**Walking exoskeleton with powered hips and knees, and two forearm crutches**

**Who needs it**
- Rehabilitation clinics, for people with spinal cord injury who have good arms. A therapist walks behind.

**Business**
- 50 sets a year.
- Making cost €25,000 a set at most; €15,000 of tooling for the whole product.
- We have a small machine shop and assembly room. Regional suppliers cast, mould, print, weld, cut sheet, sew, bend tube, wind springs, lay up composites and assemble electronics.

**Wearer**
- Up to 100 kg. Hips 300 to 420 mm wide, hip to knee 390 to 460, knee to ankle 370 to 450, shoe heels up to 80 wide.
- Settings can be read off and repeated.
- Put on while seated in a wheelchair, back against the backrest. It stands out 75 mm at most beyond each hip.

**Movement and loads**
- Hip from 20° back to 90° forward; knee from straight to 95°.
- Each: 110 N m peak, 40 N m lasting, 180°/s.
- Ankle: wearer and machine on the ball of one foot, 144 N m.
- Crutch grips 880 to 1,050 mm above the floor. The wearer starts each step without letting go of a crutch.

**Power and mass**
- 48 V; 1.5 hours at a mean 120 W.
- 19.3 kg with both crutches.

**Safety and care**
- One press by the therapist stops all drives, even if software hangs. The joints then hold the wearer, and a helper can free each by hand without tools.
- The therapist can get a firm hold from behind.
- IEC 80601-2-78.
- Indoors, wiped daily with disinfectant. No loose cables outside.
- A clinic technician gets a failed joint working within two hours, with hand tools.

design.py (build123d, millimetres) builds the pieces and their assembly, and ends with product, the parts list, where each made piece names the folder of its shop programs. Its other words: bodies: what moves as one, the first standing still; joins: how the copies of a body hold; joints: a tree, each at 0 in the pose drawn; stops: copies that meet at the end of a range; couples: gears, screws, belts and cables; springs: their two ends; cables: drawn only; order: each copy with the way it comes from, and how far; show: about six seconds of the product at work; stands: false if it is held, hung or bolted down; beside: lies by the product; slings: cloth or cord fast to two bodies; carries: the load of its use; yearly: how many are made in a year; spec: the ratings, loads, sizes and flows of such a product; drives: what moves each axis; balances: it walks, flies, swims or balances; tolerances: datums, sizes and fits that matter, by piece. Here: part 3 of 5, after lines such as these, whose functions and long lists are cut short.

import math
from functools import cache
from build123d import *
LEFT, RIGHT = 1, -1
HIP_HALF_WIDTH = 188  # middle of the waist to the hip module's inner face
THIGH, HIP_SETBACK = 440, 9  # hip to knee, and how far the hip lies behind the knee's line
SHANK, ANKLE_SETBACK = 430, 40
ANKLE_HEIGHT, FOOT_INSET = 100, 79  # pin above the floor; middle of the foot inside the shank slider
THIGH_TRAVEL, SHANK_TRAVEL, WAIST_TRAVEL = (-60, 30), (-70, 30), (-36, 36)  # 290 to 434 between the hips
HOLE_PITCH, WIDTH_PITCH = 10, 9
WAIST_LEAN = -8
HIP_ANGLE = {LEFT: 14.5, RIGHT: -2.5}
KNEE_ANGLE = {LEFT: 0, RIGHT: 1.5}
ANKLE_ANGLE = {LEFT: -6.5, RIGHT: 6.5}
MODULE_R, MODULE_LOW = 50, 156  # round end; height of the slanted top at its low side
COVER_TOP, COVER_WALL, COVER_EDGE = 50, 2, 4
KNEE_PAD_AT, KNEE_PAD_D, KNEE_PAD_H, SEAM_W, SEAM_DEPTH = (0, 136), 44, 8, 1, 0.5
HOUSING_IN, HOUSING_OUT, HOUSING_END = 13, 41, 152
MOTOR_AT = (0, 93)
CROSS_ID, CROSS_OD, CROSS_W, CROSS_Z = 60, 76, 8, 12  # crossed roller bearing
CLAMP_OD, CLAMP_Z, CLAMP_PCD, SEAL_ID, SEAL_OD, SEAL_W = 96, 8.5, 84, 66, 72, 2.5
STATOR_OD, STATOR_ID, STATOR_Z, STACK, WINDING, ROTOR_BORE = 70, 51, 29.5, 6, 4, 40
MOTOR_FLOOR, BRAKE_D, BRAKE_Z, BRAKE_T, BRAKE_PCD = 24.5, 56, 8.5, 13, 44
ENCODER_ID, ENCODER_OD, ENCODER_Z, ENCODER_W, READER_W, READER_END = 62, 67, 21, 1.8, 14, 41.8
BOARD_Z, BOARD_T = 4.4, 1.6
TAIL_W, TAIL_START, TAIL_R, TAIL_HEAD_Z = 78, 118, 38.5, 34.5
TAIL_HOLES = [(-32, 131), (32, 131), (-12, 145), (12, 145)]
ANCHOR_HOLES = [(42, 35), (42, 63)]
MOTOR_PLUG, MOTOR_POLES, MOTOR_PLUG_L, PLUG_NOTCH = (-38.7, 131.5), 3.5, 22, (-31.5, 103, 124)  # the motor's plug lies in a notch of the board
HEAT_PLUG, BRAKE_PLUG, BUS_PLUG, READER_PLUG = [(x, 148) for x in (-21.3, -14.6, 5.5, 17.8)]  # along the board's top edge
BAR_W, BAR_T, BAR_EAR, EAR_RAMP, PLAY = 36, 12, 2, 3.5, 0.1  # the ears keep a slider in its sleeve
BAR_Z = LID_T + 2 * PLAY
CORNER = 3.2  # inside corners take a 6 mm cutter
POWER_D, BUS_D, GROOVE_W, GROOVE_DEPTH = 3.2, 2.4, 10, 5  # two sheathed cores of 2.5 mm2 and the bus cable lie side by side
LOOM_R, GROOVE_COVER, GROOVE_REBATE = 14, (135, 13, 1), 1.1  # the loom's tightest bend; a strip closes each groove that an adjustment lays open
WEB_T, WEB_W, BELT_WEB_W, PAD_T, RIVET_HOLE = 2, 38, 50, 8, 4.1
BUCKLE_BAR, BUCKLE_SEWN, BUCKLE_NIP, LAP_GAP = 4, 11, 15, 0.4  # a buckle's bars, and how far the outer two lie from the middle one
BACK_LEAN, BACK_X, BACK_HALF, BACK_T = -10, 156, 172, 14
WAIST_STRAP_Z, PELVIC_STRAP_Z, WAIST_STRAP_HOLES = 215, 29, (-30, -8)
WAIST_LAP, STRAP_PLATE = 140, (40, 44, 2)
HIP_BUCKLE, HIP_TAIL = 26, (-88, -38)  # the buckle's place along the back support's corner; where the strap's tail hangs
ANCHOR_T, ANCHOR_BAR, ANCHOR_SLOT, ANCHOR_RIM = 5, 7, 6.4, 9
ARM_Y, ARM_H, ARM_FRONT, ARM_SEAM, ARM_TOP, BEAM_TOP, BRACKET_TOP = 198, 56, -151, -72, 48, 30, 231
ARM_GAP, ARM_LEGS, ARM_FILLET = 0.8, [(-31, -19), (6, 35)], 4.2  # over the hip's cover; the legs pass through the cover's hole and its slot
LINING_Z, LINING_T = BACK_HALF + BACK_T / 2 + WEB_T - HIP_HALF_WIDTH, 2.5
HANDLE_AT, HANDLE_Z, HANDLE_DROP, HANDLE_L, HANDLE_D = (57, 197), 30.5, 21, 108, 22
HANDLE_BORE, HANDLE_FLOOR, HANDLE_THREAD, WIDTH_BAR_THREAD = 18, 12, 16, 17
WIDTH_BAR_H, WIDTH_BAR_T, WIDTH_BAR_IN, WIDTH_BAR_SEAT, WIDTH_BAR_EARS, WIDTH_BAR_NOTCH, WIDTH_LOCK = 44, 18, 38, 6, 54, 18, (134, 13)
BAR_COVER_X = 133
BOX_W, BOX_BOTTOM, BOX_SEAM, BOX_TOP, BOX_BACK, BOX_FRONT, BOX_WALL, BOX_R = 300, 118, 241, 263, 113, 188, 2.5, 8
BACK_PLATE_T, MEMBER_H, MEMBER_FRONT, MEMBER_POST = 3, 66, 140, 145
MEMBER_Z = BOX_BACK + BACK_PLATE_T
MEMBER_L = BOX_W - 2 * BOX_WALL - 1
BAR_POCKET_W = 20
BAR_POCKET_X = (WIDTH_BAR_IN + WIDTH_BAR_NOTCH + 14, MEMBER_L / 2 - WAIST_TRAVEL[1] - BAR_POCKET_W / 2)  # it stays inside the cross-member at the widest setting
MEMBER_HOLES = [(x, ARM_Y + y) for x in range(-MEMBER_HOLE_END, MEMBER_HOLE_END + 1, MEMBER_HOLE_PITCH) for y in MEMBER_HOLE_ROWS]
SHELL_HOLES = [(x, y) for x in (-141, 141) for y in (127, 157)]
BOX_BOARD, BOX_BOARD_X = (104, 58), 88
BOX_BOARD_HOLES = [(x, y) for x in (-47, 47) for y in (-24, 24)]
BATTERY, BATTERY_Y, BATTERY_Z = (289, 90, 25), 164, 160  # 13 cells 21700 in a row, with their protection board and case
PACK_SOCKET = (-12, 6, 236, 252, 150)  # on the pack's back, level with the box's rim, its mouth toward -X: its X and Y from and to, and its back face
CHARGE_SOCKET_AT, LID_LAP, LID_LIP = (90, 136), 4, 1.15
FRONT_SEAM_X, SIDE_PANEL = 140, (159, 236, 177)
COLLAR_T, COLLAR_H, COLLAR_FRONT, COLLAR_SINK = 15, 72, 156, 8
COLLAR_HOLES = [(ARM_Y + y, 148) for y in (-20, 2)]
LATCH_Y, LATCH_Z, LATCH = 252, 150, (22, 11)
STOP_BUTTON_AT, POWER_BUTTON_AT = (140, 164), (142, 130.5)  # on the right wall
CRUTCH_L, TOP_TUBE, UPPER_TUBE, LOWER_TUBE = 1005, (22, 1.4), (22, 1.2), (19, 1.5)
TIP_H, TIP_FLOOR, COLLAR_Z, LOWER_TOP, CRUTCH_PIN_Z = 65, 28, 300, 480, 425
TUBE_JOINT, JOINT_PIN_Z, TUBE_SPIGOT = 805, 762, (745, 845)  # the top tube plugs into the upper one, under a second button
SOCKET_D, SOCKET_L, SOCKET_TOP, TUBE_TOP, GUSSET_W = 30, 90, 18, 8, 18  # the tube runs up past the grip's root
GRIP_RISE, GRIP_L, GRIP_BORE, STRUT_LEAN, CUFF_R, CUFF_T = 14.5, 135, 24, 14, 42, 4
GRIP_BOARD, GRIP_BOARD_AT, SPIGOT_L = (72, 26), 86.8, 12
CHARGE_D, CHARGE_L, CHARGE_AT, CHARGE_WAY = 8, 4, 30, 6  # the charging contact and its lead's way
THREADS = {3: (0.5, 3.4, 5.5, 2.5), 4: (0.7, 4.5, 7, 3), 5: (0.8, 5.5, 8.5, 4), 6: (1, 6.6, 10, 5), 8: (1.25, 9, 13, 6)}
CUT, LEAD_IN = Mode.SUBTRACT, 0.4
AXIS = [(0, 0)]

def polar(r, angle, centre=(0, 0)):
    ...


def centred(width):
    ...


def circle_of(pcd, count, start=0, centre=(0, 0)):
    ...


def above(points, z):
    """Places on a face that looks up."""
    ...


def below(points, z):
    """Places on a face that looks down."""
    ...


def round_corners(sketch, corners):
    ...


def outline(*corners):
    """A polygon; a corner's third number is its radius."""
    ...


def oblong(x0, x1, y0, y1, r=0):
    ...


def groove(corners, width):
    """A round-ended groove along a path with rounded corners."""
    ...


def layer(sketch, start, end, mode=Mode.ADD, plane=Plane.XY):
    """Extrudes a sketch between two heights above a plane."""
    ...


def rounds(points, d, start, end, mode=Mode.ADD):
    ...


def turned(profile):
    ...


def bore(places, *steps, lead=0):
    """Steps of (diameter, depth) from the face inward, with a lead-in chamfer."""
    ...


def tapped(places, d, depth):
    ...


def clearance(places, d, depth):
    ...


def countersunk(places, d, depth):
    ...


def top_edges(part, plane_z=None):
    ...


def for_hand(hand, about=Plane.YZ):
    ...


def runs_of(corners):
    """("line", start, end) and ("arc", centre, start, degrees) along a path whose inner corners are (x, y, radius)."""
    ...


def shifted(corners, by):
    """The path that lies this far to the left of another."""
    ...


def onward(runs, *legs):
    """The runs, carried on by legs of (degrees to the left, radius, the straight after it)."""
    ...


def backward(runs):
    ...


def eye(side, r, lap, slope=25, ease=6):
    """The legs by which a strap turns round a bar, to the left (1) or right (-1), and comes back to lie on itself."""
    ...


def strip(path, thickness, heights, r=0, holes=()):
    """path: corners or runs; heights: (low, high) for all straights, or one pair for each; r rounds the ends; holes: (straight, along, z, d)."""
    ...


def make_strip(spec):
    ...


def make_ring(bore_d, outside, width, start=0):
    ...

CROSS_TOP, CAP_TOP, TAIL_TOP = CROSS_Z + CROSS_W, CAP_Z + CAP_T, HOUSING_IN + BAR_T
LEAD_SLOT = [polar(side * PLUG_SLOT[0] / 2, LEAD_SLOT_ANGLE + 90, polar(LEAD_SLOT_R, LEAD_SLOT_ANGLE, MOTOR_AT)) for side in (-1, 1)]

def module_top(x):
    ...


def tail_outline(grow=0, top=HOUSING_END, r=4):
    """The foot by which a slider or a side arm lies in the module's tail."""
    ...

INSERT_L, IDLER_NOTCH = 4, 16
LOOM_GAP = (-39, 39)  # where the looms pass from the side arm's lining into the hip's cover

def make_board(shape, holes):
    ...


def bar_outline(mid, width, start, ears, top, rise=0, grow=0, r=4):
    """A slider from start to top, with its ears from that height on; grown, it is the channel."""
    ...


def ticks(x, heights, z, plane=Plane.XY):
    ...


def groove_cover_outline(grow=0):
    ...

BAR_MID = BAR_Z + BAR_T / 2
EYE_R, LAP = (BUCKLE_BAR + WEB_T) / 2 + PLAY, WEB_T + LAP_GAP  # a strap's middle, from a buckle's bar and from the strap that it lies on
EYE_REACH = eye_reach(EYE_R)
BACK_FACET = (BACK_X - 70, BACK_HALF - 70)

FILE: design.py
BACK_PATH = [(12, -BACK_HALF), (BACK_FACET[0], -BACK_HALF, 72), (BACK_X, -BACK_FACET[1], 72), (BACK_X, BACK_FACET[1], 72), (BACK_FACET[0], BACK_HALF, 72), (12, BACK_HALF)]
BACK_SUPPORT = strip(BACK_PATH, BACK_T, [(-72, 241), (-30, 245), (-18, 247), (-30, 245), (-72, 241)], 22)
STRAP_PATH = shifted(BACK_PATH, -(BACK_T + WEB_T) / 2)
STRAP_END = WAIST_STRAP_HOLES[0] - 10


def waist_strap(hand):
    """From a side arm round the back. The right one carries the back support and the left one closes over it by hook and loop, so the frame opens for the wearer."""
    lift, (side, facet, (back_x, back_y, r)) = WEB_T * (hand == LEFT), STRAP_PATH[:3]
    path = [(STRAP_END, side[1]), facet, (back_x + lift, back_y + lift, r), (back_x + lift, WAIST_LAP / 2)]
    return strip([(x, hand * y, *radius) for x, y, *radius in path], WEB_T, (WAIST_STRAP_Z - BELT_WEB_W / 2, WAIST_STRAP_Z + BELT_WEB_W / 2), 6,
                 [(0, x - STRAP_END, WAIST_STRAP_Z, THREADS[4][1]) for x in WAIST_STRAP_HOLES])


def make_waist_strap(hand):
    return make_strip(waist_strap(hand))


STRAP_PLATE_HOLES = [(x, 0) for x in centred(WAIST_STRAP_HOLES[1] - WAIST_STRAP_HOLES[0])]


def make_strap_plate():
    """Clamps a waist strap's end."""
    length, wide, thick = STRAP_PLATE
    with BuildPart() as plate:
        layer(oblong(*centred(length), *centred(wide), 6), 0, thick)
        clearance(above(STRAP_PLATE_HOLES, thick), 4, thick)
    return plate.part


PELVIC_BAND = (PELVIC_STRAP_Z - BELT_WEB_W / 2, PELVIC_STRAP_Z + BELT_WEB_W / 2)
# The pelvic strap lies round the seat, with a buckle sewn in at each end. A hip strap ties each buckle to the anchor on a hip module, so the hips' drives push on the pelvis.
FACET_START, FACET_END = runs_of(STRAP_PATH)[2][1:]
FACET = (FACET_END - FACET_START).normalized()
ANCHOR_Z, ANCHOR_EYE = HOUSING_IN - ANCHOR_T / 2, 4.8
ANCHOR_START = FACET_START + FACET * ((FACET.X * ANCHOR_EYE - HIP_HALF_WIDTH - ANCHOR_Z - FACET_START.Y) / FACET.Y)
ANCHOR_X = ANCHOR_START.X + FACET.Y * ANCHOR_EYE


def pelvic_strap():
    bar, r, corner = FACET_START + FACET * (HIP_BUCKLE + BUCKLE_SEWN), 70, math.radians(45)
    straight = (Vector(STRAP_PATH[2][:2]) - bar).length - (2 * EYE_R * math.cos(corner) - LAP) / math.sin(corner) - r * math.tan(corner / 2)
    runs = runs_of([(bar.X, bar.Y), *STRAP_PATH[2:-2], (bar.X, -bar.Y)])
    for side in (-1, 1):
        runs = backward(onward(runs, (side * 180, EYE_R, straight), (side * 45, r, 70)))
    return strip(runs, WEB_T, PELVIC_BAND)


def hip_run(hand):
    """From the anchor's bar to the buckle's."""
    return runs_of([(p.X, hand * p.Y) for p in (ANCHOR_START, FACET_START + FACET * HIP_BUCKLE)])


def hip_strap(hand):
    """Sewn round the anchor and laced through the buckle; it is unlaced to let the wearer in."""
    sewn = backward(onward(backward(hip_run(hand)), *eye(hand, ANCHOR_EYE, 37)))
    laced = onward(sewn, *eye(-hand, EYE_R, BUCKLE_NIP - EYE_REACH), (hand * 28, EYE_R, 6), (-hand * 62, 80, 20))
    return strip(laced, WEB_T, [PELVIC_BAND] * 6 + [HIP_TAIL], 4)


def make_hip_strap(hand):
    return make_strip(hip_strap(hand))


def make_strap_anchor():
    """A loop at the hip module's rear edge, square to the hip strap; built about the hip's axis, and turned over for the right side."""
    lean, (low, high), bar = Rot(0, 0, -BACK_LEAN), PELVIC_BAND, ANCHOR_X - ANCHOR_BAR / 2
    rim = [(*tuple((lean * Pos(x, y)).position)[:2], 5) for x, y in ((bar + ANCHOR_BAR, high + ANCHOR_RIM), (bar + ANCHOR_BAR, low - ANCHOR_RIM), (bar - 16, low - ANCHOR_RIM))]
    with BuildSketch() as plan:
        add(outline((22, 38), (22, 68, 4), (46, 80, 8), *rim, (42, 19)))
        Circle(CLAMP_OD / 2 + 0.6, mode=CUT)
        round_corners(plan, [(22, 43, 2), (45, 17, 2)])
        add(lean * groove([(bar - ANCHOR_SLOT / 2, y) for y in PELVIC_BAND], ANCHOR_SLOT), mode=CUT)
    with BuildPart() as anchor:
        layer(plan.sketch, *centred(ANCHOR_T))
        chamfer(anchor.faces().filter_by(Plane.XY).edges(), 1)
        clearance(above(ANCHOR_HOLES, ANCHOR_T / 2), 5, ANCHOR_T)
    return anchor.part


BELLY_X, BELLY_T = -BOX_BACK + 10, 20
BELLY_PAD = strip([(BELLY_X + 27, -135), (BELLY_X, -84, 130), (BELLY_X, 84, 130), (BELLY_X + 27, 135)], BELLY_T, [(135, 266), (135, 292), (135, 266)], 20)


# ================================================================ Waist; the side arm is built about the left hip axis
WIDTH_BAR_Z = MEMBER_Z + PLAY
WIDTH_BAR_X = -WIDTH_BAR_Z - WIDTH_BAR_T / 2
WIDTH_BAR_OUT = HIP_HALF_WIDTH + HOUSING_IN + WIDTH_BAR_SEAT
ARM_BOLTS = [(WIDTH_BAR_X - 1, ARM_Y + y) for y in (-13, 13)]
ARM_COVER_HOLES = [(-86, ARM_Y + y) for y in (-16, 16)]
LINING_HOLES = [tuple(Vector(x, WAIST_STRAP_Z).rotate(Axis.Z, -BACK_LEAN))[:2] for x in WAIST_STRAP_HOLES]
ARM_GROOVE = [(WIDTH_BAR_X + 6, ARM_Y), (-40, ARM_Y)]
HANDLE_SEAT = Pos(*HANDLE_AT, HANDLE_Z) * Rot(0, 0, -HANDLE_DROP) * Rot(0, 90, 0)


def bracket_corners(front, inset=0):
    """From the front, over the handle's seat and back along the top of the hip module."""
    x, y = HANDLE_AT
    low, high = polar(17, -90 - HANDLE_DROP, (x, y)), polar(17, 90 - HANDLE_DROP, (x, y))
    notch = -MODULE_R - 2
    return [(front, ARM_Y - ARM_H / 2 + inset), (front, ARM_Y + ARM_H / 2 - inset), (ARM_SEAM + 3, ARM_Y + ARM_H / 2 - inset, 6.5), (ARM_SEAM + 12, BRACKET_TOP, 6), (44, BRACKET_TOP, 10), (*high, 2), (*low, 6.5),
            (MODULE_R, module_top(-MODULE_R) + ARM_GAP, 2), (notch, module_top(-notch) + ARM_GAP, 6.5), (notch, ARM_Y - ARM_H / 2 + inset, 3)]


def make_side_arm(hand):
    """It stands on its foot by two legs with filleted ends, which take the hip's torque as a push and a pull."""
    wall = COVER_WALL + 0.3
    bracket, taper = outline(*bracket_corners(ARM_FRONT + wall + 8, wall)), (TAIL_W / 2, HOUSING_END - 8)
    with BuildSketch() as foot:
        add(bracket)
        add(tail_outline())
        add(outline(taper, (TAIL_W / 2, HOUSING_END), (ARM_LEGS[1][1], HOUSING_END)), mode=CUT)  # the foot tapers into the rear leg
        for leg in ARM_LEGS:
            add(oblong(*leg, HOUSING_END - 5, 190))
        round_corners(foot, [(-TAIL_W / 2, HOUSING_END, CORNER), (*taper, 4), *[(x, y, ARM_FILLET) for leg in ARM_LEGS for x in leg for y in (HOUSING_END, module_top(-x) + ARM_GAP)]])
    with BuildPart() as arm:
        layer(bracket, HOUSING_IN, ARM_TOP)
        layer(oblong(-200, ARM_SEAM, 100, 300), BEAM_TOP, ARM_TOP, CUT)
        layer(foot.sketch, HOUSING_IN, TAIL_TOP)
        seat = WIDTH_BAR_T / 2 + PLAY
        layer(oblong(WIDTH_BAR_X - seat, WIDTH_BAR_X + seat, ARM_Y - ARM_H, ARM_Y + ARM_H), HOUSING_IN, HOUSING_IN + WIDTH_BAR_SEAT, CUT)
        layer(groove(ARM_GROOVE, GROOVE_W), HOUSING_IN, TAIL_TOP, CUT)
        # one pocket, round the lining's two tapped holes and the handle's
        top = BRACKET_TOP - 4
        layer(outline((-56, top, 4.2), (49, top, 6.5), (49, 214, 4.2), (35, 214, 2), (35, 172, 6.5), (-39, 197, 6.5), (-39, 216, 4), (-56, 216, 4.2)), HOUSING_IN, ARM_TOP - 3, CUT)
        rounds(TAIL_HOLES, 6, HOUSING_IN, TAIL_TOP, CUT)
        clearance(above(ARM_BOLTS, BEAM_TOP), 8, BEAM_TOP - HOUSING_IN)
        clearance(above(ARM_COVER_HOLES, BEAM_TOP), 3, BEAM_TOP - HOUSING_IN)
        bore(below(ARM_COVER_HOLES, HOUSING_IN), (6.5, BEAM_TOP - HOUSING_IN - 3))
        tapped(below(LINING_HOLES, HOUSING_IN), 4, 12.5)
        tapped([HANDLE_SEAT], 8, HANDLE_THREAD)
        for_hand(hand)
    return arm.part


def make_arm_cover():
    """Built about the middle of the arm's height, so that it serves both sides."""
    along = Plane.XZ
    shape = lambda i: outline((ARM_FRONT + i, HOUSING_IN - i), (ARM_FRONT + i, COVER_TOP - 16 - 0.4 * i, 5 - i), (ARM_FRONT + 20 + 0.4 * i, COVER_TOP - i, 8 - i), (ARM_SEAM - 0.3 + i, COVER_TOP - i), (ARM_SEAM - 0.3 + i, HOUSING_IN - i))
    posts = [(x, y - ARM_Y) for x, y in ARM_COVER_HOLES]
    with BuildPart() as cover:
        layer(shape(0), *centred(ARM_H), plane=along)
        ends = cover.faces().filter_by(Plane.XZ).edges()
        chamfer(ends.filter_by(lambda e: e.center().Z > HOUSING_IN + 1 and e.center().X < ARM_SEAM - 1), 1)
        layer(shape(COVER_WALL), *centred(ARM_H - 2 * COVER_WALL), CUT, along)
        layer(oblong(ARM_FRONT, ARM_FRONT + SEAM_DEPTH, TAIL_TOP, TAIL_TOP + SEAM_W), *centred(ARM_H), CUT, along)  # the seam down its front
        rounds(posts, 8.5, BEAM_TOP, COVER_TOP - 1)
        bore(below(posts, BEAM_TOP), (4, INSERT_L), (3.4, 9))
    return cover.part


def make_arm_lining(hand):
    """Closes the side arm's cable way, and spaces the waist strap."""
    with BuildPart() as lining:
        layer(outline(*bracket_corners(4 - BOX_BACK)), LINING_Z, HOUSING_IN)
        chamfer(top_edges(lining, LINING_Z), 1)
        layer(outline((7 - BOX_BACK, ARM_Y - 25, 3), (7 - BOX_BACK, ARM_Y + 25, 3), (46, ARM_Y + 28, 3), (46, 161, 3), (-55, 193, 3), (-55, ARM_Y - 25, 3)), LINING_Z + LINING_T, HOUSING_IN, CUT)
        layer(oblong(*LOOM_GAP, HOUSING_END, ARM_Y), LINING_Z + LINING_T, HOUSING_IN, CUT)
        rounds(LINING_HOLES, 11, LINING_Z + 1, HOUSING_IN)
        clearance(below(LINING_HOLES, LINING_Z), 4, HOUSING_IN - LINING_Z)
        for_hand(hand)
    return lining.part


HANDLE_PROFILE = [(4.5, 0), (HANDLE_D / 2, 0, 0.5), (HANDLE_D / 2, HANDLE_L, 1), (HANDLE_BORE / 2, HANDLE_L), (HANDLE_BORE / 2, HANDLE_FLOOR), (4.5, HANDLE_FLOOR)]


def make_helper_handle():
    return turned(HANDLE_PROFILE)


def make_handle_grip():
    r = HANDLE_D / 2
    return turned([(r, 3), (r + 2.5, 3, 1), (r + 2.5, HANDLE_L - 14), (r + 5.5, HANDLE_L + 3, 1.5), (4, HANDLE_L + 3), (4, HANDLE_L), (r, HANDLE_L)])  # the key goes in through its end


WIDTH_BAR_BOLTS = [Pos(WIDTH_BAR_OUT, y - ARM_Y, -x) * Rot(0, 90, 0) for x, y in ARM_BOLTS]
BAR_COVER = Pos(BAR_COVER_X, 0, WIDTH_BAR_Z)


def make_width_bar():
    """Built about the middle of its height; turned end for end, it serves the right side."""
    across = Plane((0, 0, 0), x_dir=(0, 1, 0), z_dir=(0, 0, 1))
    with BuildPart() as bar:
        layer(bar_outline(0, WIDTH_BAR_H, -WIDTH_BAR_OUT, -WIDTH_BAR_EARS, -WIDTH_BAR_IN), WIDTH_BAR_Z, WIDTH_BAR_Z + WIDTH_BAR_T, plane=across)
        for z in (WIDTH_BAR_Z, WIDTH_BAR_Z + WIDTH_BAR_T):
            chamfer(top_edges(bar, z), 2)
        layer(groove([(0, 0), (WIDTH_BAR_OUT + 10, 0)], GROOVE_W), WIDTH_BAR_Z, WIDTH_BAR_Z + GROOVE_DEPTH, CUT)
        layer(groove_cover_outline(PLAY), 0, GROOVE_REBATE, CUT, Plane(BAR_COVER))
        layer(groove([(0, 0), (WIDTH_BAR_IN + WIDTH_BAR_NOTCH - GROOVE_W / 2, 0)], GROOVE_W), WIDTH_BAR_Z, WIDTH_BAR_Z + WIDTH_BAR_T, CUT)  # the loom rises here when the two bars meet
        layer(groove([(x, -5) for x in BAR_POCKET_X], BAR_POCKET_W), WIDTH_BAR_Z + 9, WIDTH_BAR_Z + WIDTH_BAR_T, CUT)
        rounds([(WIDTH_LOCK[0] - step, WIDTH_LOCK[1]) for step in range(WAIST_TRAVEL[0], WAIST_TRAVEL[1] + 1, WIDTH_PITCH)], 6.2, WIDTH_BAR_Z, WIDTH_BAR_Z + WIDTH_BAR_T, CUT)
        tapped(WIDTH_BAR_BOLTS, 8, WIDTH_BAR_THREAD)
        # the scale on its front is read at the collar's outer face
        ticks(0, [step - BOX_W / 2 - COLLAR_T for step in range(WAIST_TRAVEL[0], WAIST_TRAVEL[1] + 1, WIDTH_PITCH)], WIDTH_BAR_Z + WIDTH_BAR_T, across)
    return bar.part


WIDTH_LOCKS = [(side * WIDTH_LOCK[0], ARM_Y + side * WIDTH_LOCK[1]) for side in (LEFT, RIGHT)]
BOX_POSTS = [(side * BOX_BOARD_X + x, ARM_Y + y) for side in (LEFT, RIGHT) for x, y in BOX_BOARD_HOLES]


def make_cross_member():
    floor = WIDTH_BAR_Z + WIDTH_BAR_T + PLAY
    with BuildPart() as member:
        layer(oblong(*centred(MEMBER_L), ARM_Y - MEMBER_H / 2, ARM_Y + MEMBER_H / 2, 2), MEMBER_Z, MEMBER_FRONT)
        rounds(BOX_POSTS, 7, MEMBER_FRONT, MEMBER_POST)
        for lock in WIDTH_LOCKS:  # a boss for each lock screw's thread, run into the nearest post
            layer(groove([lock, min(BOX_POSTS, key=lambda post: math.dist(post, lock))], 12), MEMBER_FRONT, MEMBER_POST - 1.5)
        for side in (LEFT, RIGHT):
            across = Plane((0, ARM_Y, 0), x_dir=(0, side, 0), z_dir=(0, 0, 1))
            layer(bar_outline(0, WIDTH_BAR_H, -BOX_W, -WIDTH_BAR_EARS - WAIST_TRAVEL[1] + 0.17, 10, grow=PLAY), MEMBER_Z, floor, CUT, across)
            layer(oblong(side * 52, side * 120, ARM_Y - 15, ARM_Y + 15, 8), floor, MEMBER_FRONT, CUT)
        layer(oblong(-34, 34, ARM_Y - 15, ARM_Y + 15, 8), floor, MEMBER_FRONT, CUT)  # the looms come through here
        tapped(below(MEMBER_HOLES, MEMBER_Z), 4, 10)
        tapped(above(BOX_POSTS, MEMBER_POST), 3, 6)
        rounds(WIDTH_LOCKS, 6, floor, MEMBER_POST, CUT)
    return member.part


def make_back_plate():
    with BuildPart() as plate:
        layer(oblong(*centred(MEMBER_L + 0.4), BOX_BOTTOM + BOX_WALL + 0.3, BOX_SEAM, 2), BOX_BACK, MEMBER_Z)
        countersunk(below(MEMBER_HOLES, BOX_BACK), 4, BACK_PLATE_T)
        countersunk(below(SHELL_HOLES, BOX_BACK), 3, BACK_PLATE_T)
        clearance(below(WIDTH_LOCKS, BOX_BACK), 6, BACK_PLATE_T)
    return plate.part


BOX_PLAN = Plane((0, 0, 0), x_dir=(-1, 0, 0), z_dir=(0, 1, 0))  # seen from above; heights run along Y
BARB, BARB_Y = 1.2, BOX_SEAM - 9


def box_plan(inset, back):
    half = BOX_W / 2 - inset
    return outline((-half, back), (half, back), (half, BOX_FRONT - inset, BOX_R - inset), (-half, BOX_FRONT - inset, BOX_R - inset))


def box_wall(side, y, z, out=0):
    """A place on the box's side wall, looking outward."""
    return Pos(side * (BOX_W / 2 + out), y, z) * Rot(0, side * 90, 0)


def front_seams(low, high):
    for x in centred(2 * FRONT_SEAM_X):
        layer(oblong(x - SEAM_W / 2, x + SEAM_W / 2, low, high), BOX_FRONT - SEAM_DEPTH, BOX_FRONT, CUT)


CHARGE_SOCKET = Pos(CHARGE_SOCKET_AT[0], BOX_BOTTOM + BOX_WALL, CHARGE_SOCKET_AT[1]) * Rot(90, 0, 0)

def make_box_shell():
    inside, (length, _, thick) = BOX_W / 2 - BOX_WALL, BATTERY
    with BuildSketch() as panel:
        for inset, mode in ((0, Mode.ADD), (SEAM_W, CUT)):
            add(oblong(SIDE_PANEL[0] + inset, SIDE_PANEL[1] - inset, BOX_BACK - 20, SIDE_PANEL[2] - inset, 7 - inset), mode=mode)
    with BuildPart() as shell:
        layer(box_plan(0, BOX_BACK), BOX_BOTTOM, BOX_SEAM, plane=BOX_PLAN)
        fillet(shell.faces().sort_by(Axis.Y)[0].edges().filter_by(lambda e: e.center().Z > BOX_BACK + 1), 3)
        layer(box_plan(BOX_WALL, BOX_BACK), BOX_BOTTOM + BOX_WALL, BOX_SEAM, CUT, BOX_PLAN)
        layer(box_plan(BOX_WALL - LID_LIP - 0.15, MEMBER_Z), BOX_SEAM - LID_LAP - 0.3, BOX_SEAM, CUT, BOX_PLAN)  # for the lid's lip
        front_seams(BOX_BOTTOM, BOX_SEAM - LID_LAP - 1)
        for x, y in SHELL_HOLES:
            layer(oblong(x - math.copysign(4.5, x), math.copysign(inside + 1, x), y - 4.5, y + 4.5), MEMBER_Z, MEMBER_Z + 14)
        bore(below(SHELL_HOLES, MEMBER_Z), (4, INSERT_L), (3.4, 9))
        for x in (-68, -34, 34, 68):  # ribs on which the battery stands
            layer(outline((BOX_BOTTOM + 1, BOX_FRONT - 1), (BATTERY_Y, BOX_FRONT - 1), (BATTERY_Y, BATTERY_Z - 0.4), (BATTERY_Y + 10, BATTERY_Z - 0.4), (BATTERY_Y + 10, BATTERY_Z - 3), (BOX_BOTTOM + 1, BATTERY_Z - 3)), x - 1.2, x + 1.2, plane=Plane.YZ)
        for side in (LEFT, RIGHT):
            layer(panel.sketch, *sorted((side * BOX_W / 2, side * (BOX_W / 2 - SEAM_DEPTH))), CUT, Plane.YZ)
            end = side * (length / 2 + 0.4)
            rail = outline((side * (inside + 1), BATTERY_Z - 3), (end - side * 5, BATTERY_Z - 3), (end - side * 5, BATTERY_Z - 0.4), (end, BATTERY_Z - 0.4), (end, BATTERY_Z + 3), (side * (inside + 1), BATTERY_Z + 3))
            layer(rail, BATTERY_Y, BARB_Y - 8, plane=BOX_PLAN)
            layer(oblong(side * (inside - 1), side * BOX_W, ARM_Y - WIDTH_BAR_H / 2 - 0.5, ARM_Y + WIDTH_BAR_H / 2 + 0.5), BOX_BACK, WIDTH_BAR_Z + WIDTH_BAR_T + 0.5, CUT)
            layer(oblong(side * (inside - 1), side * (inside + BARB + 0.3), BARB_Y - 4, BARB_Y), LATCH_Z - LATCH_ARM_W / 2 - 1, LATCH_Z + LATCH_ARM_W / 2 + 1, CUT)  # the lid's catch
            for y, z in COLLAR_HOLES:
                with Locations(box_wall(side, y, z, -4)):
                    Cylinder(3.5, 7)
                bore([box_wall(side, y, z)], (2.3, 8))
        bore([box_wall(RIGHT, *STOP_BUTTON_AT)], (16.2, BOX_WALL))
        bore([CHARGE_SOCKET * Pos(0, 0, BOX_WALL)], (12.2, BOX_WALL))
        bore([box_wall(RIGHT, *POWER_BUTTON_AT)], (12.2, BOX_WALL))
        for x in range(-18, 19, 9):  # vents
            layer(groove([(x, BOX_BACK + 16), (x, BOX_BACK + 40)], 3), BOX_BOTTOM, BOX_BOTTOM + BOX_WALL, CUT, BOX_PLAN)
    return shell.part


LATCH_ARM, LATCH_ARM_W = (BOX_W / 2 - BOX_WALL - 2.2, BOX_W / 2 - BOX_WALL - 0.4), 19


def make_box_lid():
    """Its lip lies in the shell's side and front walls, so the latches only hold it down."""
    inside = BOX_W / 2 - BOX_WALL
    with BuildPart() as lip:
        layer(box_plan(BOX_WALL - LID_LIP, MEMBER_Z + 0.3), BOX_SEAM - LID_LAP, BOX_SEAM, plane=BOX_PLAN)
        chamfer(lip.faces().sort_by(Axis.Y)[0].edges().filter_by(lambda e: e.center().Z > MEMBER_Z + 1), 0.4)
        layer(box_plan(BOX_WALL, BOX_BACK), BOX_SEAM - LID_LAP, BOX_SEAM, CUT, BOX_PLAN)
    with BuildPart() as lid:
        layer(box_plan(0, BOX_BACK), BOX_SEAM, BOX_TOP, plane=BOX_PLAN)
        fillet(lid.faces().sort_by(Axis.Y)[-1].edges().filter_by(lambda e: e.center().Z > BOX_BACK + 1), 3)
        chamfer(lid.faces().sort_by(Axis.Y)[0].edges().filter_by(lambda e: e.center().Z > BOX_BACK + 1), 0.8)
        layer(box_plan(BOX_WALL, MEMBER_Z), BOX_SEAM, BOX_TOP - BOX_WALL, CUT, BOX_PLAN)
        add(lip.part)
        front_seams(BOX_SEAM, BOX_TOP)
        for x in (-100, 0, 100):  # ribs that hold the battery down, and tongues in front of the back plate
            layer(oblong(x - 1.2, x + 1.2, BATTERY_Y + BATTERY[1] + 0.3, BOX_TOP - 1), MEMBER_Z - 1, BOX_FRONT - 1)
            layer(oblong(x - 8, x + 8, BOX_SEAM - 5, BOX_TOP - 1), MEMBER_Z + 0.2, MEMBER_Z + 2.5)
        for s in (LEFT, RIGHT):
            arm, tip = [s * x for x in LATCH_ARM], s * (inside + BARB)
            layer(outline((arm[0], BOX_TOP - 1), (arm[1], BOX_TOP - 1), (arm[1], BARB_Y - 0.1), (tip, BARB_Y - 0.1), (tip, BARB_Y - 0.8), (arm[1], BARB_Y - 3.6), (arm[0], BARB_Y - 3.6)), LATCH_Z - LATCH_ARM_W / 2, LATCH_Z + LATCH_ARM_W / 2)
            layer(oblong(LATCH_Y - LATCH[1] / 2 - 0.4, LATCH_Y + LATCH[1] / 2 + 0.4, LATCH_Z - LATCH[0] / 2 - 0.4, LATCH_Z + LATCH[0] / 2 + 0.4, 2.4), *sorted((s * (inside - 0.2), s * BOX_W)), CUT, Plane.YZ)
    return lid.part


LATCH_T = 4.5


def make_latch_button():
    with BuildPart() as button:
        layer(oblong(*centred(LATCH[0]), *centred(LATCH[1]), 2), 0.6, LATCH_T)
        chamfer(top_edges(button), 0.8)
        layer(groove([(x, -1) for x in centred(LATCH[0] - 9)], 1.4), LATCH_T - SEAM_DEPTH, LATCH_T, CUT)
        layer(oblong(*centred(LATCH_ARM_W), *centred(5)), 0, 0.6)  # bonded on this land only, so that the arm can bend
    return button.part


def make_bar_collar(hand):
    """Wipes the width bar and stops the side arm; built about the middle of the bar, X forward."""
    with BuildPart() as collar:
        layer(outline((BOX_BACK, -COLLAR_H / 2, 2), (COLLAR_FRONT, -COLLAR_H / 2, 12), (COLLAR_FRONT, COLLAR_H / 2, 12), (BOX_BACK, COLLAR_H / 2, 2)), 0, COLLAR_T)
        chamfer(top_edges(collar), 1.5)
        layer(oblong(BOX_BACK - 1, WIDTH_BAR_Z + WIDTH_BAR_T + 0.4, *centred(WIDTH_BAR_H + 0.8)), 0, COLLAR_T, CUT)
        bore(above([(z, y - ARM_Y) for y, z in COLLAR_HOLES], COLLAR_T), (6.2, COLLAR_SINK), (3.2, COLLAR_T))
        for_hand(-hand, Plane.XZ)
    return collar.part


RATING_PLATE, RATING_PLATE_AT = (42, 22, 0.8), (133, 150)


def make_rating_plate():
    with BuildPart() as plate:
        layer(oblong(*centred(RATING_PLATE[0]), *centred(RATING_PLATE[1]), 1.5), 0, RATING_PLATE[2])
    return plate.part


def board_outline_box():
    return oblong(*centred(BOX_BOARD[0]), *centred(BOX_BOARD[1]), 3)


def make_box_board():
    return make_board(board_outline_box(), BOX_BOARD_HOLES)


def make_battery():
    length, high, thick = BATTERY
    with BuildPart() as pack:
        layer(oblong(*centred(length), BATTERY_Y, BATTERY_Y + high, 3), BATTERY_Z, BATTERY_Z + thick)
        chamfer(top_edges(pack), 1.5)
        layer(oblong(*PACK_SOCKET[:4]), PACK_SOCKET[4], BATTERY_Z)  # keyed socket
    return pack.part


def make_stop_switch():
    return turned([(0, -34), (5, -34), (5, -28), (7.5, -28), (7.5, -10), (8, -10), (8, 0), (10, 0), (10, 5), (0, 5)])


def make_stop_mushroom():
    return turned([(0, 5), (7, 5), (7, 13), (15, 13), (15, 22), (9, 26), (0, 27)])


def make_panel_nut(d, across, thick):
    with BuildPart() as nut:
        with BuildSketch():
            RegularPolygon(across / 2, 6, major_radius=False)
            Circle(d / 2, mode=CUT)
        extrude(amount=thick)
    return nut.part


SOCKET_POLES = circle_of(5.4, 2)


def make_charge_socket():
    """A GX12 panel socket, with its flange behind the panel at z = 0."""
    with BuildPart() as socket:
        add(turned([(0, -6.5), (6, -6.5), (6, -2), (7.5, -2), (7.5, 0), (6, 0), (6, 9.5, 0.4), (4.8, 9.5), (4.8, 1), (0, 1)]))
        rounds(SOCKET_POLES, 1, -10, 7.5)
    return socket.part


# ================================================================ Crutches
GRIP = Plane((0, 0, 0), x_dir=(0, 1, 0), z_dir=(-math.cos(math.radians(GRIP_RISE)), 0, math.sin(math.radians(GRIP_RISE))))
STRUT = Plane((0, 0, 0), x_dir=(math.cos(math.radians(STRUT_LEAN)), 0, -math.sin(math.radians(STRUT_LEAN))), z_dir=(math.sin(math.radians(STRUT_LEAN)), 0, math.cos(math.radians(STRUT_LEAN))))
GRIP_ROWS = [(0, 27, 30, 0), (22, 27, 31, 0), (45, 31, 33, -1), (70, 35, 37, -2), (95, 33, 35, -1), (115, 32, 33, -0.3), (GRIP_L, 32, 32, 0)]  # along, wide, high, sag
STRUT_ROWS = [(-12, 0, 26, 26), (25, 1, 28, 28), (62, 1, 27, 28), (99, 1.5, 25, 28), (136, 2, 23, 30), (173, 2, 22, 34), (210, 2.5, 21, 33), (247, 1, 17, 20)]  # along, back, deep, wide; it runs out as a spine behind the cuff
STRUT_HOLLOW = [(22, 2, 14, 15), (45, 1, 18, 19), (165, 2.5, 14, 24)]
CUFF_X0 = 10 - CUFF_T - CUFF_R
HEAD_SCREW = Pos(0, 16, GRIP_L - SPIGOT_L / 2) * Rot(-90, 0, 0)
CHARGE_SEAT = GRIP.location * Pos(GRIP_ROWS[1][1] / 2 + 0.5, 0, CHARGE_AT) * Rot(0, 90, 0)
TUBE_PITCH = 25
TUBE_HOLES = [CRUTCH_PIN_Z + TUBE_PITCH * k for k in range(-3, 7)] + [JOINT_PIN_Z]
CRUTCH_PIN_D, LOWER_TUBE_HOLE, UPPER_TUBE_HOLE = 6, 6.3, 6.5


def make_crutch_handle():
    """Socket, grip, strut and forearm cuff in one piece, built about the grip's root."""
    outer = CUFF_R + CUFF_T
    with BuildPart() as cuff:
        with BuildSketch(Plane.XY.offset(170)):
            with Locations((CUFF_X0, 0)):
                Circle(outer)
                Polygon((0, -outer), (0, outer), (-56, outer - 9), (-56, 9 - outer), align=None)
        extrude(amount=120)
        layer(outline((12, 170), (12, 250), (-90, 270, 24), (-88, 214, 24), (-28, 206, 24), (-4, 170)), -60, 60, Mode.INTERSECT, Plane.XZ)
    with BuildPart() as forearm:
        with BuildSketch(Plane.XY.offset(90)):
            with Locations((CUFF_X0, 0)):
                Circle(CUFF_R)
                Polygon((0, -CUFF_R), (0, CUFF_R), (-70, CUFF_R - 11), (-70, 11 - CUFF_R), align=None)
        extrude(amount=210)
        layer(outline((-130, 150), (-13, 150), (7, 212, 80), (7, 300), (-130, 300)), -60, 60, Mode.INTERSECT, Plane.XZ)  # it leaves the strut below the cuff, toward the grip
    with BuildPart() as gusset:  # the blend under the grip
        layer(outline((0, 0), (-44, 5), (-44, -2.5), (-17.5, -13, 14), (-13, -48), (0, -48)), *centred(GUSSET_W), plane=Plane.XZ)
        fillet(gusset.faces().filter_by(Plane.XZ).edges().filter_by(lambda e: -44 < e.center().X < -13 and e.center().Z < -3), 4)
    with BuildPart() as handle:
        add(turned([(0, -SOCKET_L), (SOCKET_D / 2 - 1.5, -SOCKET_L, 1), (SOCKET_D / 2, -50), (SOCKET_D / 2 + 2, -15), (SOCKET_D / 2 + 2, SOCKET_TOP, 5), (0, SOCKET_TOP)]))
        loft([GRIP.offset(along) * Pos(0, sag) * Face(Wire(Edge.make_ellipse(wide / 2 + 0.01, high / 2 + 0.02))) for along, wide, high, sag in GRIP_ROWS])
        along, wide, high, _ = GRIP_ROWS[1]
        with BuildSketch(GRIP.offset(along)):  # the seam where the grip begins; it ends at the gusset
            Ellipse(wide / 2 + 1, high / 2 + 0.2)
            Ellipse(wide / 2 - SEAM_DEPTH, high / 2 - SEAM_DEPTH, mode=CUT)
        extrude(amount=SEAM_W, mode=CUT)
        add(gusset.part)
        loft([STRUT.offset(along) * oblong(back - deep / 2, back + deep / 2, *centred(wide), 8).face() for along, back, deep, wide in STRUT_ROWS])
        add(STRUT.location * cuff.part)
        add(STRUT.location * forearm.part, mode=CUT)
        bore(below(AXIS, -SOCKET_L), (TOP_TUBE[0] + 0.2, SOCKET_L + TUBE_TOP), lead=0.8)
        bore([STRUT.offset(30).location * Pos(2, 0)], (10, 26))  # lets the powder out of the strut
        loft([STRUT.offset(along) * oblong(back - deep / 2, back + deep / 2, *centred(wide), 4).face() for along, back, deep, wide in STRUT_HOLLOW], ruled=True, mode=CUT)
        mouth = GRIP.offset(GRIP_L)
        bore([mouth.location], (GRIP_BORE, GRIP_L - GRIP_BOARD_AT + GRIP_BOARD[0] / 2 + 0.3), lead=0.5)
        layer(oblong(*centred(GRIP_BOARD[1] + 0.5), *centred(BOARD_T + 0.4)), GRIP_BOARD_AT - GRIP_BOARD[0] / 2 - 0.3, GRIP_L, CUT, GRIP)
        bore([GRIP.location * HEAD_SCREW * Pos(0, 0, 2)], (4.6, 4.2), (2.4, 8))
        bore([CHARGE_SEAT * Pos(0, 0, 1)], (CHARGE_D + 0.2, CHARGE_L + 1), (CHARGE_WAY, SOCKET_D / 2))
        bore([GRIP.offset(GRIP_BOARD_AT).location], (CHARGE_WAY + 2, GRIP_BOARD_AT - CHARGE_AT + 3))
    return handle.part


def tube_places(d, heights):
    return [Pos(d / 2, 0, z) * Rot(0, 90, 0) for z in heights]


def make_tube(size, start, end, holes=(), hole_d=0):
    d, wall = size
    with BuildPart() as tube:
        add(make_ring(d - 2 * wall, d, end - start, start))
        if holes:
            bore(tube_places(d + 2, holes), (hole_d, d + 2))
    return tube.part


def make_upper_tube():
    return make_tube(UPPER_TUBE, COLLAR_Z, TUBE_JOINT, TUBE_HOLES, UPPER_TUBE_HOLE)


def make_top_tube():
    return make_tube(TOP_TUBE, TUBE_JOINT, CRUTCH_L + TUBE_TOP)


def make_tube_spigot():
    return make_tube(LOWER_TUBE, *TUBE_SPIGOT, [JOINT_PIN_Z], LOWER_TUBE_HOLE)


def make_lower_tube():
    return make_tube(LOWER_TUBE, TIP_FLOOR, LOWER_TOP, [CRUTCH_PIN_Z], LOWER_TUBE_HOLE)


def make_tube_collar():
    outer, inner = UPPER_TUBE[0] / 2 + 0.1, LOWER_TUBE[0] / 2 + 0.15
    return turned([(inner, -8), (outer + 1, -8), (outer + 3.5, -2), (outer + 3.5, 22, 1), (outer, 22, 0.5), (outer, 0), (inner, 0)])


def make_crutch_tip():
    r = LOWER_TUBE[0] / 2 - 0.25  # the rubber grips the tube
    with BuildPart() as tip:
        add(turned([(0, 0), (28, 0, 2), (28, 11, 3), (17, 16), (21, 20), (16, 24), (21, 29), (18, 46), (15.5, TIP_H, 2), (r, TIP_H), (r, TIP_FLOOR), (0, TIP_FLOOR)]))
        with PolarLocations(22, 4):
            Box(16, 4, 5, mode=CUT)  # the tread
    return tip.part


def make_snap_button():
    """A double tube snap button, 6 mm for a 19 mm tube; the tube's axis is X."""
    width, leaf, flat, back = 8, 0.5, 5, -32.75
    seat = math.sqrt((LOWER_TUBE[0] - 2 * LOWER_TUBE[1]) ** 2 - width ** 2) / 2 - 0.05
    z, top, r = seat - leaf / 2, LOWER_TUBE[0] / 2 + 3.2, CRUTCH_PIN_D / 2
    with BuildPart() as button:
        with BuildSketch(Plane.XZ):
            with BuildLine():
                FilletPolyline((flat, z), (-flat, z), (back, 2.4), (back, -2.4), (-flat, -z), (flat, -z), radius=1.8)
            trace(line_width=leaf)
        extrude(amount=width / 2, both=True)
        with Locations(Location(), Rot(180, 0, 0)):
            add(turned([(0, z), (r, z), (r, top, 1.4), (0, top)]))
    return button.part


def spigot():
    """The plug by which a head sits in the grip, ending at z = 0; the grip's underside is +Y."""
    add(turned([(0, -SPIGOT_L), (GRIP_BORE / 2 - 0.15, -SPIGOT_L, 0.6), (GRIP_BORE / 2 - 0.15, 1), (0, 1)]))
    rounds(AXIS, GRIP_BORE - 10, -SPIGOT_L, 4, CUT)
    bore([Pos(0, 0, -GRIP_L) * HEAD_SCREW], (1.7, 10))


BUTTON_CAP_L, PANEL_T = 20, 2


def make_button_cap():
    with BuildPart() as cap:
        add(turned([(0, 0), (16, 0), (17, 8), (21, BUTTON_CAP_L - 4), (21, BUTTON_CAP_L, 1), (0, BUTTON_CAP_L)]))
        spigot()
        bore(above(AXIS, BUTTON_CAP_L), (16.2, PANEL_T), (24, BUTTON_CAP_L - 3))
    return cap.part


def make_push_button(d, bezel, deep, panel=PANEL_T):
    """A snap-in panel button; its barb lies behind the panel."""
    r = d / 2
    return turned([(0, -deep), (r - 0.5, -deep), (r - 0.5, -panel - 3), (r + 0.5, -panel - 0.3), (r + 0.5, -panel), (r, -panel), (r, 0), (bezel / 2, 0), (bezel / 2, 1.2), (bezel / 2 - 1.5, 1.2), (bezel / 2 - 2, 3), (0, 3.6)])


HEAD_W, HEAD_L = 38, 62
HEAD_SIDE = [(-16, 0, 3), (16, 0, 3), (18, HEAD_L - 4, 8), (-14, HEAD_L, 4), (-40, HEAD_L - 14, 4), (-30, 14, 6)]  # (down, along)
SCREEN = Pos(0, -35, 31) * Rot(90 + math.degrees(math.atan2(10, 34)), 0, 0)
SCREEN_SIZE = (27.3, 27.8, 3.8)  # a 0.96 inch module on its own board
HEAD_BUTTONS = [Pos(-HEAD_W / 2, y, z) * Rot(0, -90, 0) for y, z in ((-16, 42), (-14, 24), (4, 44))]


def make_control_head():
    with BuildPart() as head:
        layer(outline(*HEAD_SIDE), *centred(HEAD_W), plane=Plane.YZ)
        chamfer(head.faces().filter_by(Plane.YZ).edges(), 2)
        layer(outline((-12, 3, 3), (12, 3, 3), (14, HEAD_L - 8, 5), (-13, HEAD_L - 4, 3), (-35, HEAD_L - 16, 3), (-26, 16, 3)), *centred(HEAD_W - 2 * PANEL_T), CUT, Plane.YZ)
        spigot()
        layer(oblong(*centred(HEAD_W - PANEL_T), *centred(SCREEN_SIZE[1] + 3)), -SCREEN_SIZE[2] - 1.6, -2.5, plane=Plane(SCREEN))
        layer(oblong(*centred(SCREEN_SIZE[0] + 0.4), *centred(SCREEN_SIZE[1] + 0.4)), -SCREEN_SIZE[2], 2, CUT, Plane(SCREEN))
        layer(oblong(-8, 8, -11, 11), -7, 0, CUT, Plane(SCREEN))
        bore(HEAD_BUTTONS, (10.2, PANEL_T + 1))
    return head.part


def make_block(length, wide, thick):
    with BuildPart() as block:
        layer(oblong(*centred(length), *centred(wide)), -thick, 0)
    return block.part


def board_outline_grip():
    return oblong(*centred(GRIP_BOARD[0]), *centred(GRIP_BOARD[1]), 1)


def make_grip_board():
    return make_board(board_outline_grip(), [])


def hip_height():
    thigh = WAIST_LEAN + HIP_ANGLE[LEFT]
    ankle = Rot(0, thigh, 0) * Pos(-HIP_SETBACK, 0, -THIGH) * Rot(0, -KNEE_ANGLE[LEFT], 0) * Pos(ANKLE_SETBACK, 0, -SHANK)
    return ANKLE_HEIGHT - ankle.position.Z


WAIST = Pos(0, 0, hip_height()) * Rot(0, WAIST_LEAN, 0)
BOX = WAIST * Plane((0, 0, 0), x_dir=(0, -1, 0), z_dir=(-1, 0, 0)).location
BACK = WAIST * Rot(0, BACK_LEAN, 0)


def leg_frames(hand):
    hip = WAIST * Pos(0, -hand * HIP_HALF_WIDTH, 0) * Rot(90, 90 - 90 * hand, 0)
    thigh = hip * Rot(0, 0, -hand * HIP_ANGLE[hand])
    knee = thigh * Pos(-hand * HIP_SETBACK, -THIGH, BAR_Z - HOUSING_IN)
    shank = knee * Rot(0, 0, hand * KNEE_ANGLE[hand])
    ankle = shank * Pos(hand * ANKLE_SETBACK, -SHANK, 0)
    foot = ankle * Rot(0, 0, -hand * ANKLE_ANGLE[hand])
    sole = foot * Pos(0, -ANKLE_HEIGHT, BAR_MID - FOOT_INSET) * Rot(-90, 0, 90 - 90 * hand)
    return {"hip": hip, "thigh": thigh, "knee": knee, "shank": shank, "ankle": ankle, "foot": foot, "sole": sole}


FRAMES = {hand: leg_frames(hand) for hand in (LEFT, RIGHT)}
X, Y, Z = (1, 0, 0), (0, 1, 0), (0, 0, 1)
IN = (0, 0, -1)


def point(frame, *at):
    return [round(v, 3) for v in (frame * Pos(*at)).position]


def way(frame, direction):
    return [round(v, 6) for v in ((frame * Pos(*direction)).position - frame.position).normalized()]


# ================================================================ What goes where, in the order of assembly
PLACES, BODIES, JOINS, JOINTS, STOPS, COUPLES, DRIVES, SPRINGS, CABLES = {}, {"waist": []}, [], [], [], [], [], [], []


def fit(piece, body, frame, places=(Location(),)):
    """Sets copies of a piece on a body, and gives their names."""
    copies = PLACES.setdefault(piece, [])
    names = [f"{piece}-{len(copies) + k + 1}" for k in range(len(places))]
    copies += [frame * place for place in places]
    BODIES.setdefault(body, []).extend(names)
    return names


def put(names, frame=None, direction=Z, travel=70):
    return {"put": names, "from": way(frame, direction), "travel": travel} if frame else {"put": names}


def drive_in(piece, body, frame, places, travel=40, into=None, join="press"):  # knurled inserts are pressed in hot
    """Screws, rivets, inserts and buttons go in along their own axis."""
    names = fit(piece, body, frame, places)
    if into:
        join_to(into, names, join)
    return put(names, frame * places[0], Z, travel)


def aside(name, steps, frame=None, direction=Z, travel=70):
    """A group that is built aside, and then put in."""
    return [{"group": name, "steps": steps}, put(["@" + name], frame, direction, travel)]


def threaded(names):
    return {"put": names, "in_place": "threaded"}


def join_to(base, names, how):
    JOINS.extend([name, base[0], how] for name in names)


def hinge(name, on, moves, frame, direction, **more):
    JOINTS.append({"name": name, "type": "hinge", "on": on, "moves": moves, "at": point(frame, 0, 0, CROSS_Z), "axis": way(frame, direction), **more})


def cable(d, finish, *stretches):
    """Each stretch is a body, its frame, the hand that mirrors it, and points as (x, y, z, direction)."""
    through = [[body, point(frame, hand * x, y, z), way(frame, (hand * to[0], to[1], to[2]))] for body, frame, hand, points in stretches for x, y, z, to in points]
    CABLES.append({"d": d, "finish": finish, "through": through})


def ball_bearing(outer_body, inner_body, frame, z):
    return fit("Ball bearing outer ring", outer_body, frame * Pos(0, 0, z)) + fit("Ball bearing inner ring", inner_body, frame * Pos(0, 0, z))


RATED_TORQUE, PEAK_TORQUE, JOINT_SPEED = 40, 110, 180  # the motor through 150 to 1, at two thirds efficiency


def module_leads(body, frame):
    """Each ends in a keyed plug at the driver board's edge, with slack to mate it there once the board is screwed down."""
    board, down, over = BOARD_Z + BOARD_T, (0, -1, 0), HOUSING_IN - 1.3
    (plug_x, plug_y), slot = MOTOR_PLUG, [Vector(end) for end in LEAD_SLOT]
    rear, (first, second, third, heat) = plug_y - MOTOR_PLUG_L, [tuple(slot[0] + (slot[1] - slot[0]) * share)[:2] for share in (0.5, 0.75, 1, 0)]
    for colour, start, pole in (("yellow", first, -1), ("green", second, 0), ("blue", third, 1)):
        x, turn = plug_x + pole * MOTOR_POLES, 98.5 + 1.2 * pole
        cable(1.5, f"{colour} rubber", (body, frame, 1, [(*start, STATOR_Z - WINDING, IN), (*start, BRAKE_Z + BRAKE_T, IN), (-33.5 + pole, turn, 12 - 1.5 * pole, (-0.8, 0, -0.6)), (x, rear, board + 2.6, Y), (x, PLUG_NOTCH[2], board + 2.6, Y)]))

    def into(plug, side, reach):
        """Over the board's top edge, and back into a plug."""
        x, y = plug[0], plug[1] + 4
        return [(x + side * 2 * reach, y, over, Y), (x + side * reach, y + reach + 1, board + 3.7, (-side, 0, -0.4)), (x, y, board + 1.7, down)]

    cable(1, "white rubber", (body, frame, 1, [(*heat, STATOR_Z - WINDING, IN), (*heat, HOUSING_IN + 4, IN), (heat[0] + 1, heat[1] + 6, over, Y), *into(HEAT_PLUG, 1, 3.6)]))
    cable(1.6, "red rubber", (body, frame, 1, [(*polar(BRAKE_D / 2, 90, MOTOR_AT), over, Y), *into(BRAKE_PLUG, 1, 5.2)]))
    cable(1.4, "grey rubber", (body, frame, 1, [(0, READER_END - 1, ENCODER_Z, IN), (0, 47, 14.5, Y), (6, 55.3, 14.5, (24, 17, 0)), (21, 66, 14.5, (24, 17, 0)), (28, 75.5, 14.6, (6, 11, 0)),
                                                (33, 88, over, (1, 6, 0)), (31, 112, over, (-1, 3, 0)), *into(READER_PLUG, -1, 4.8)]))
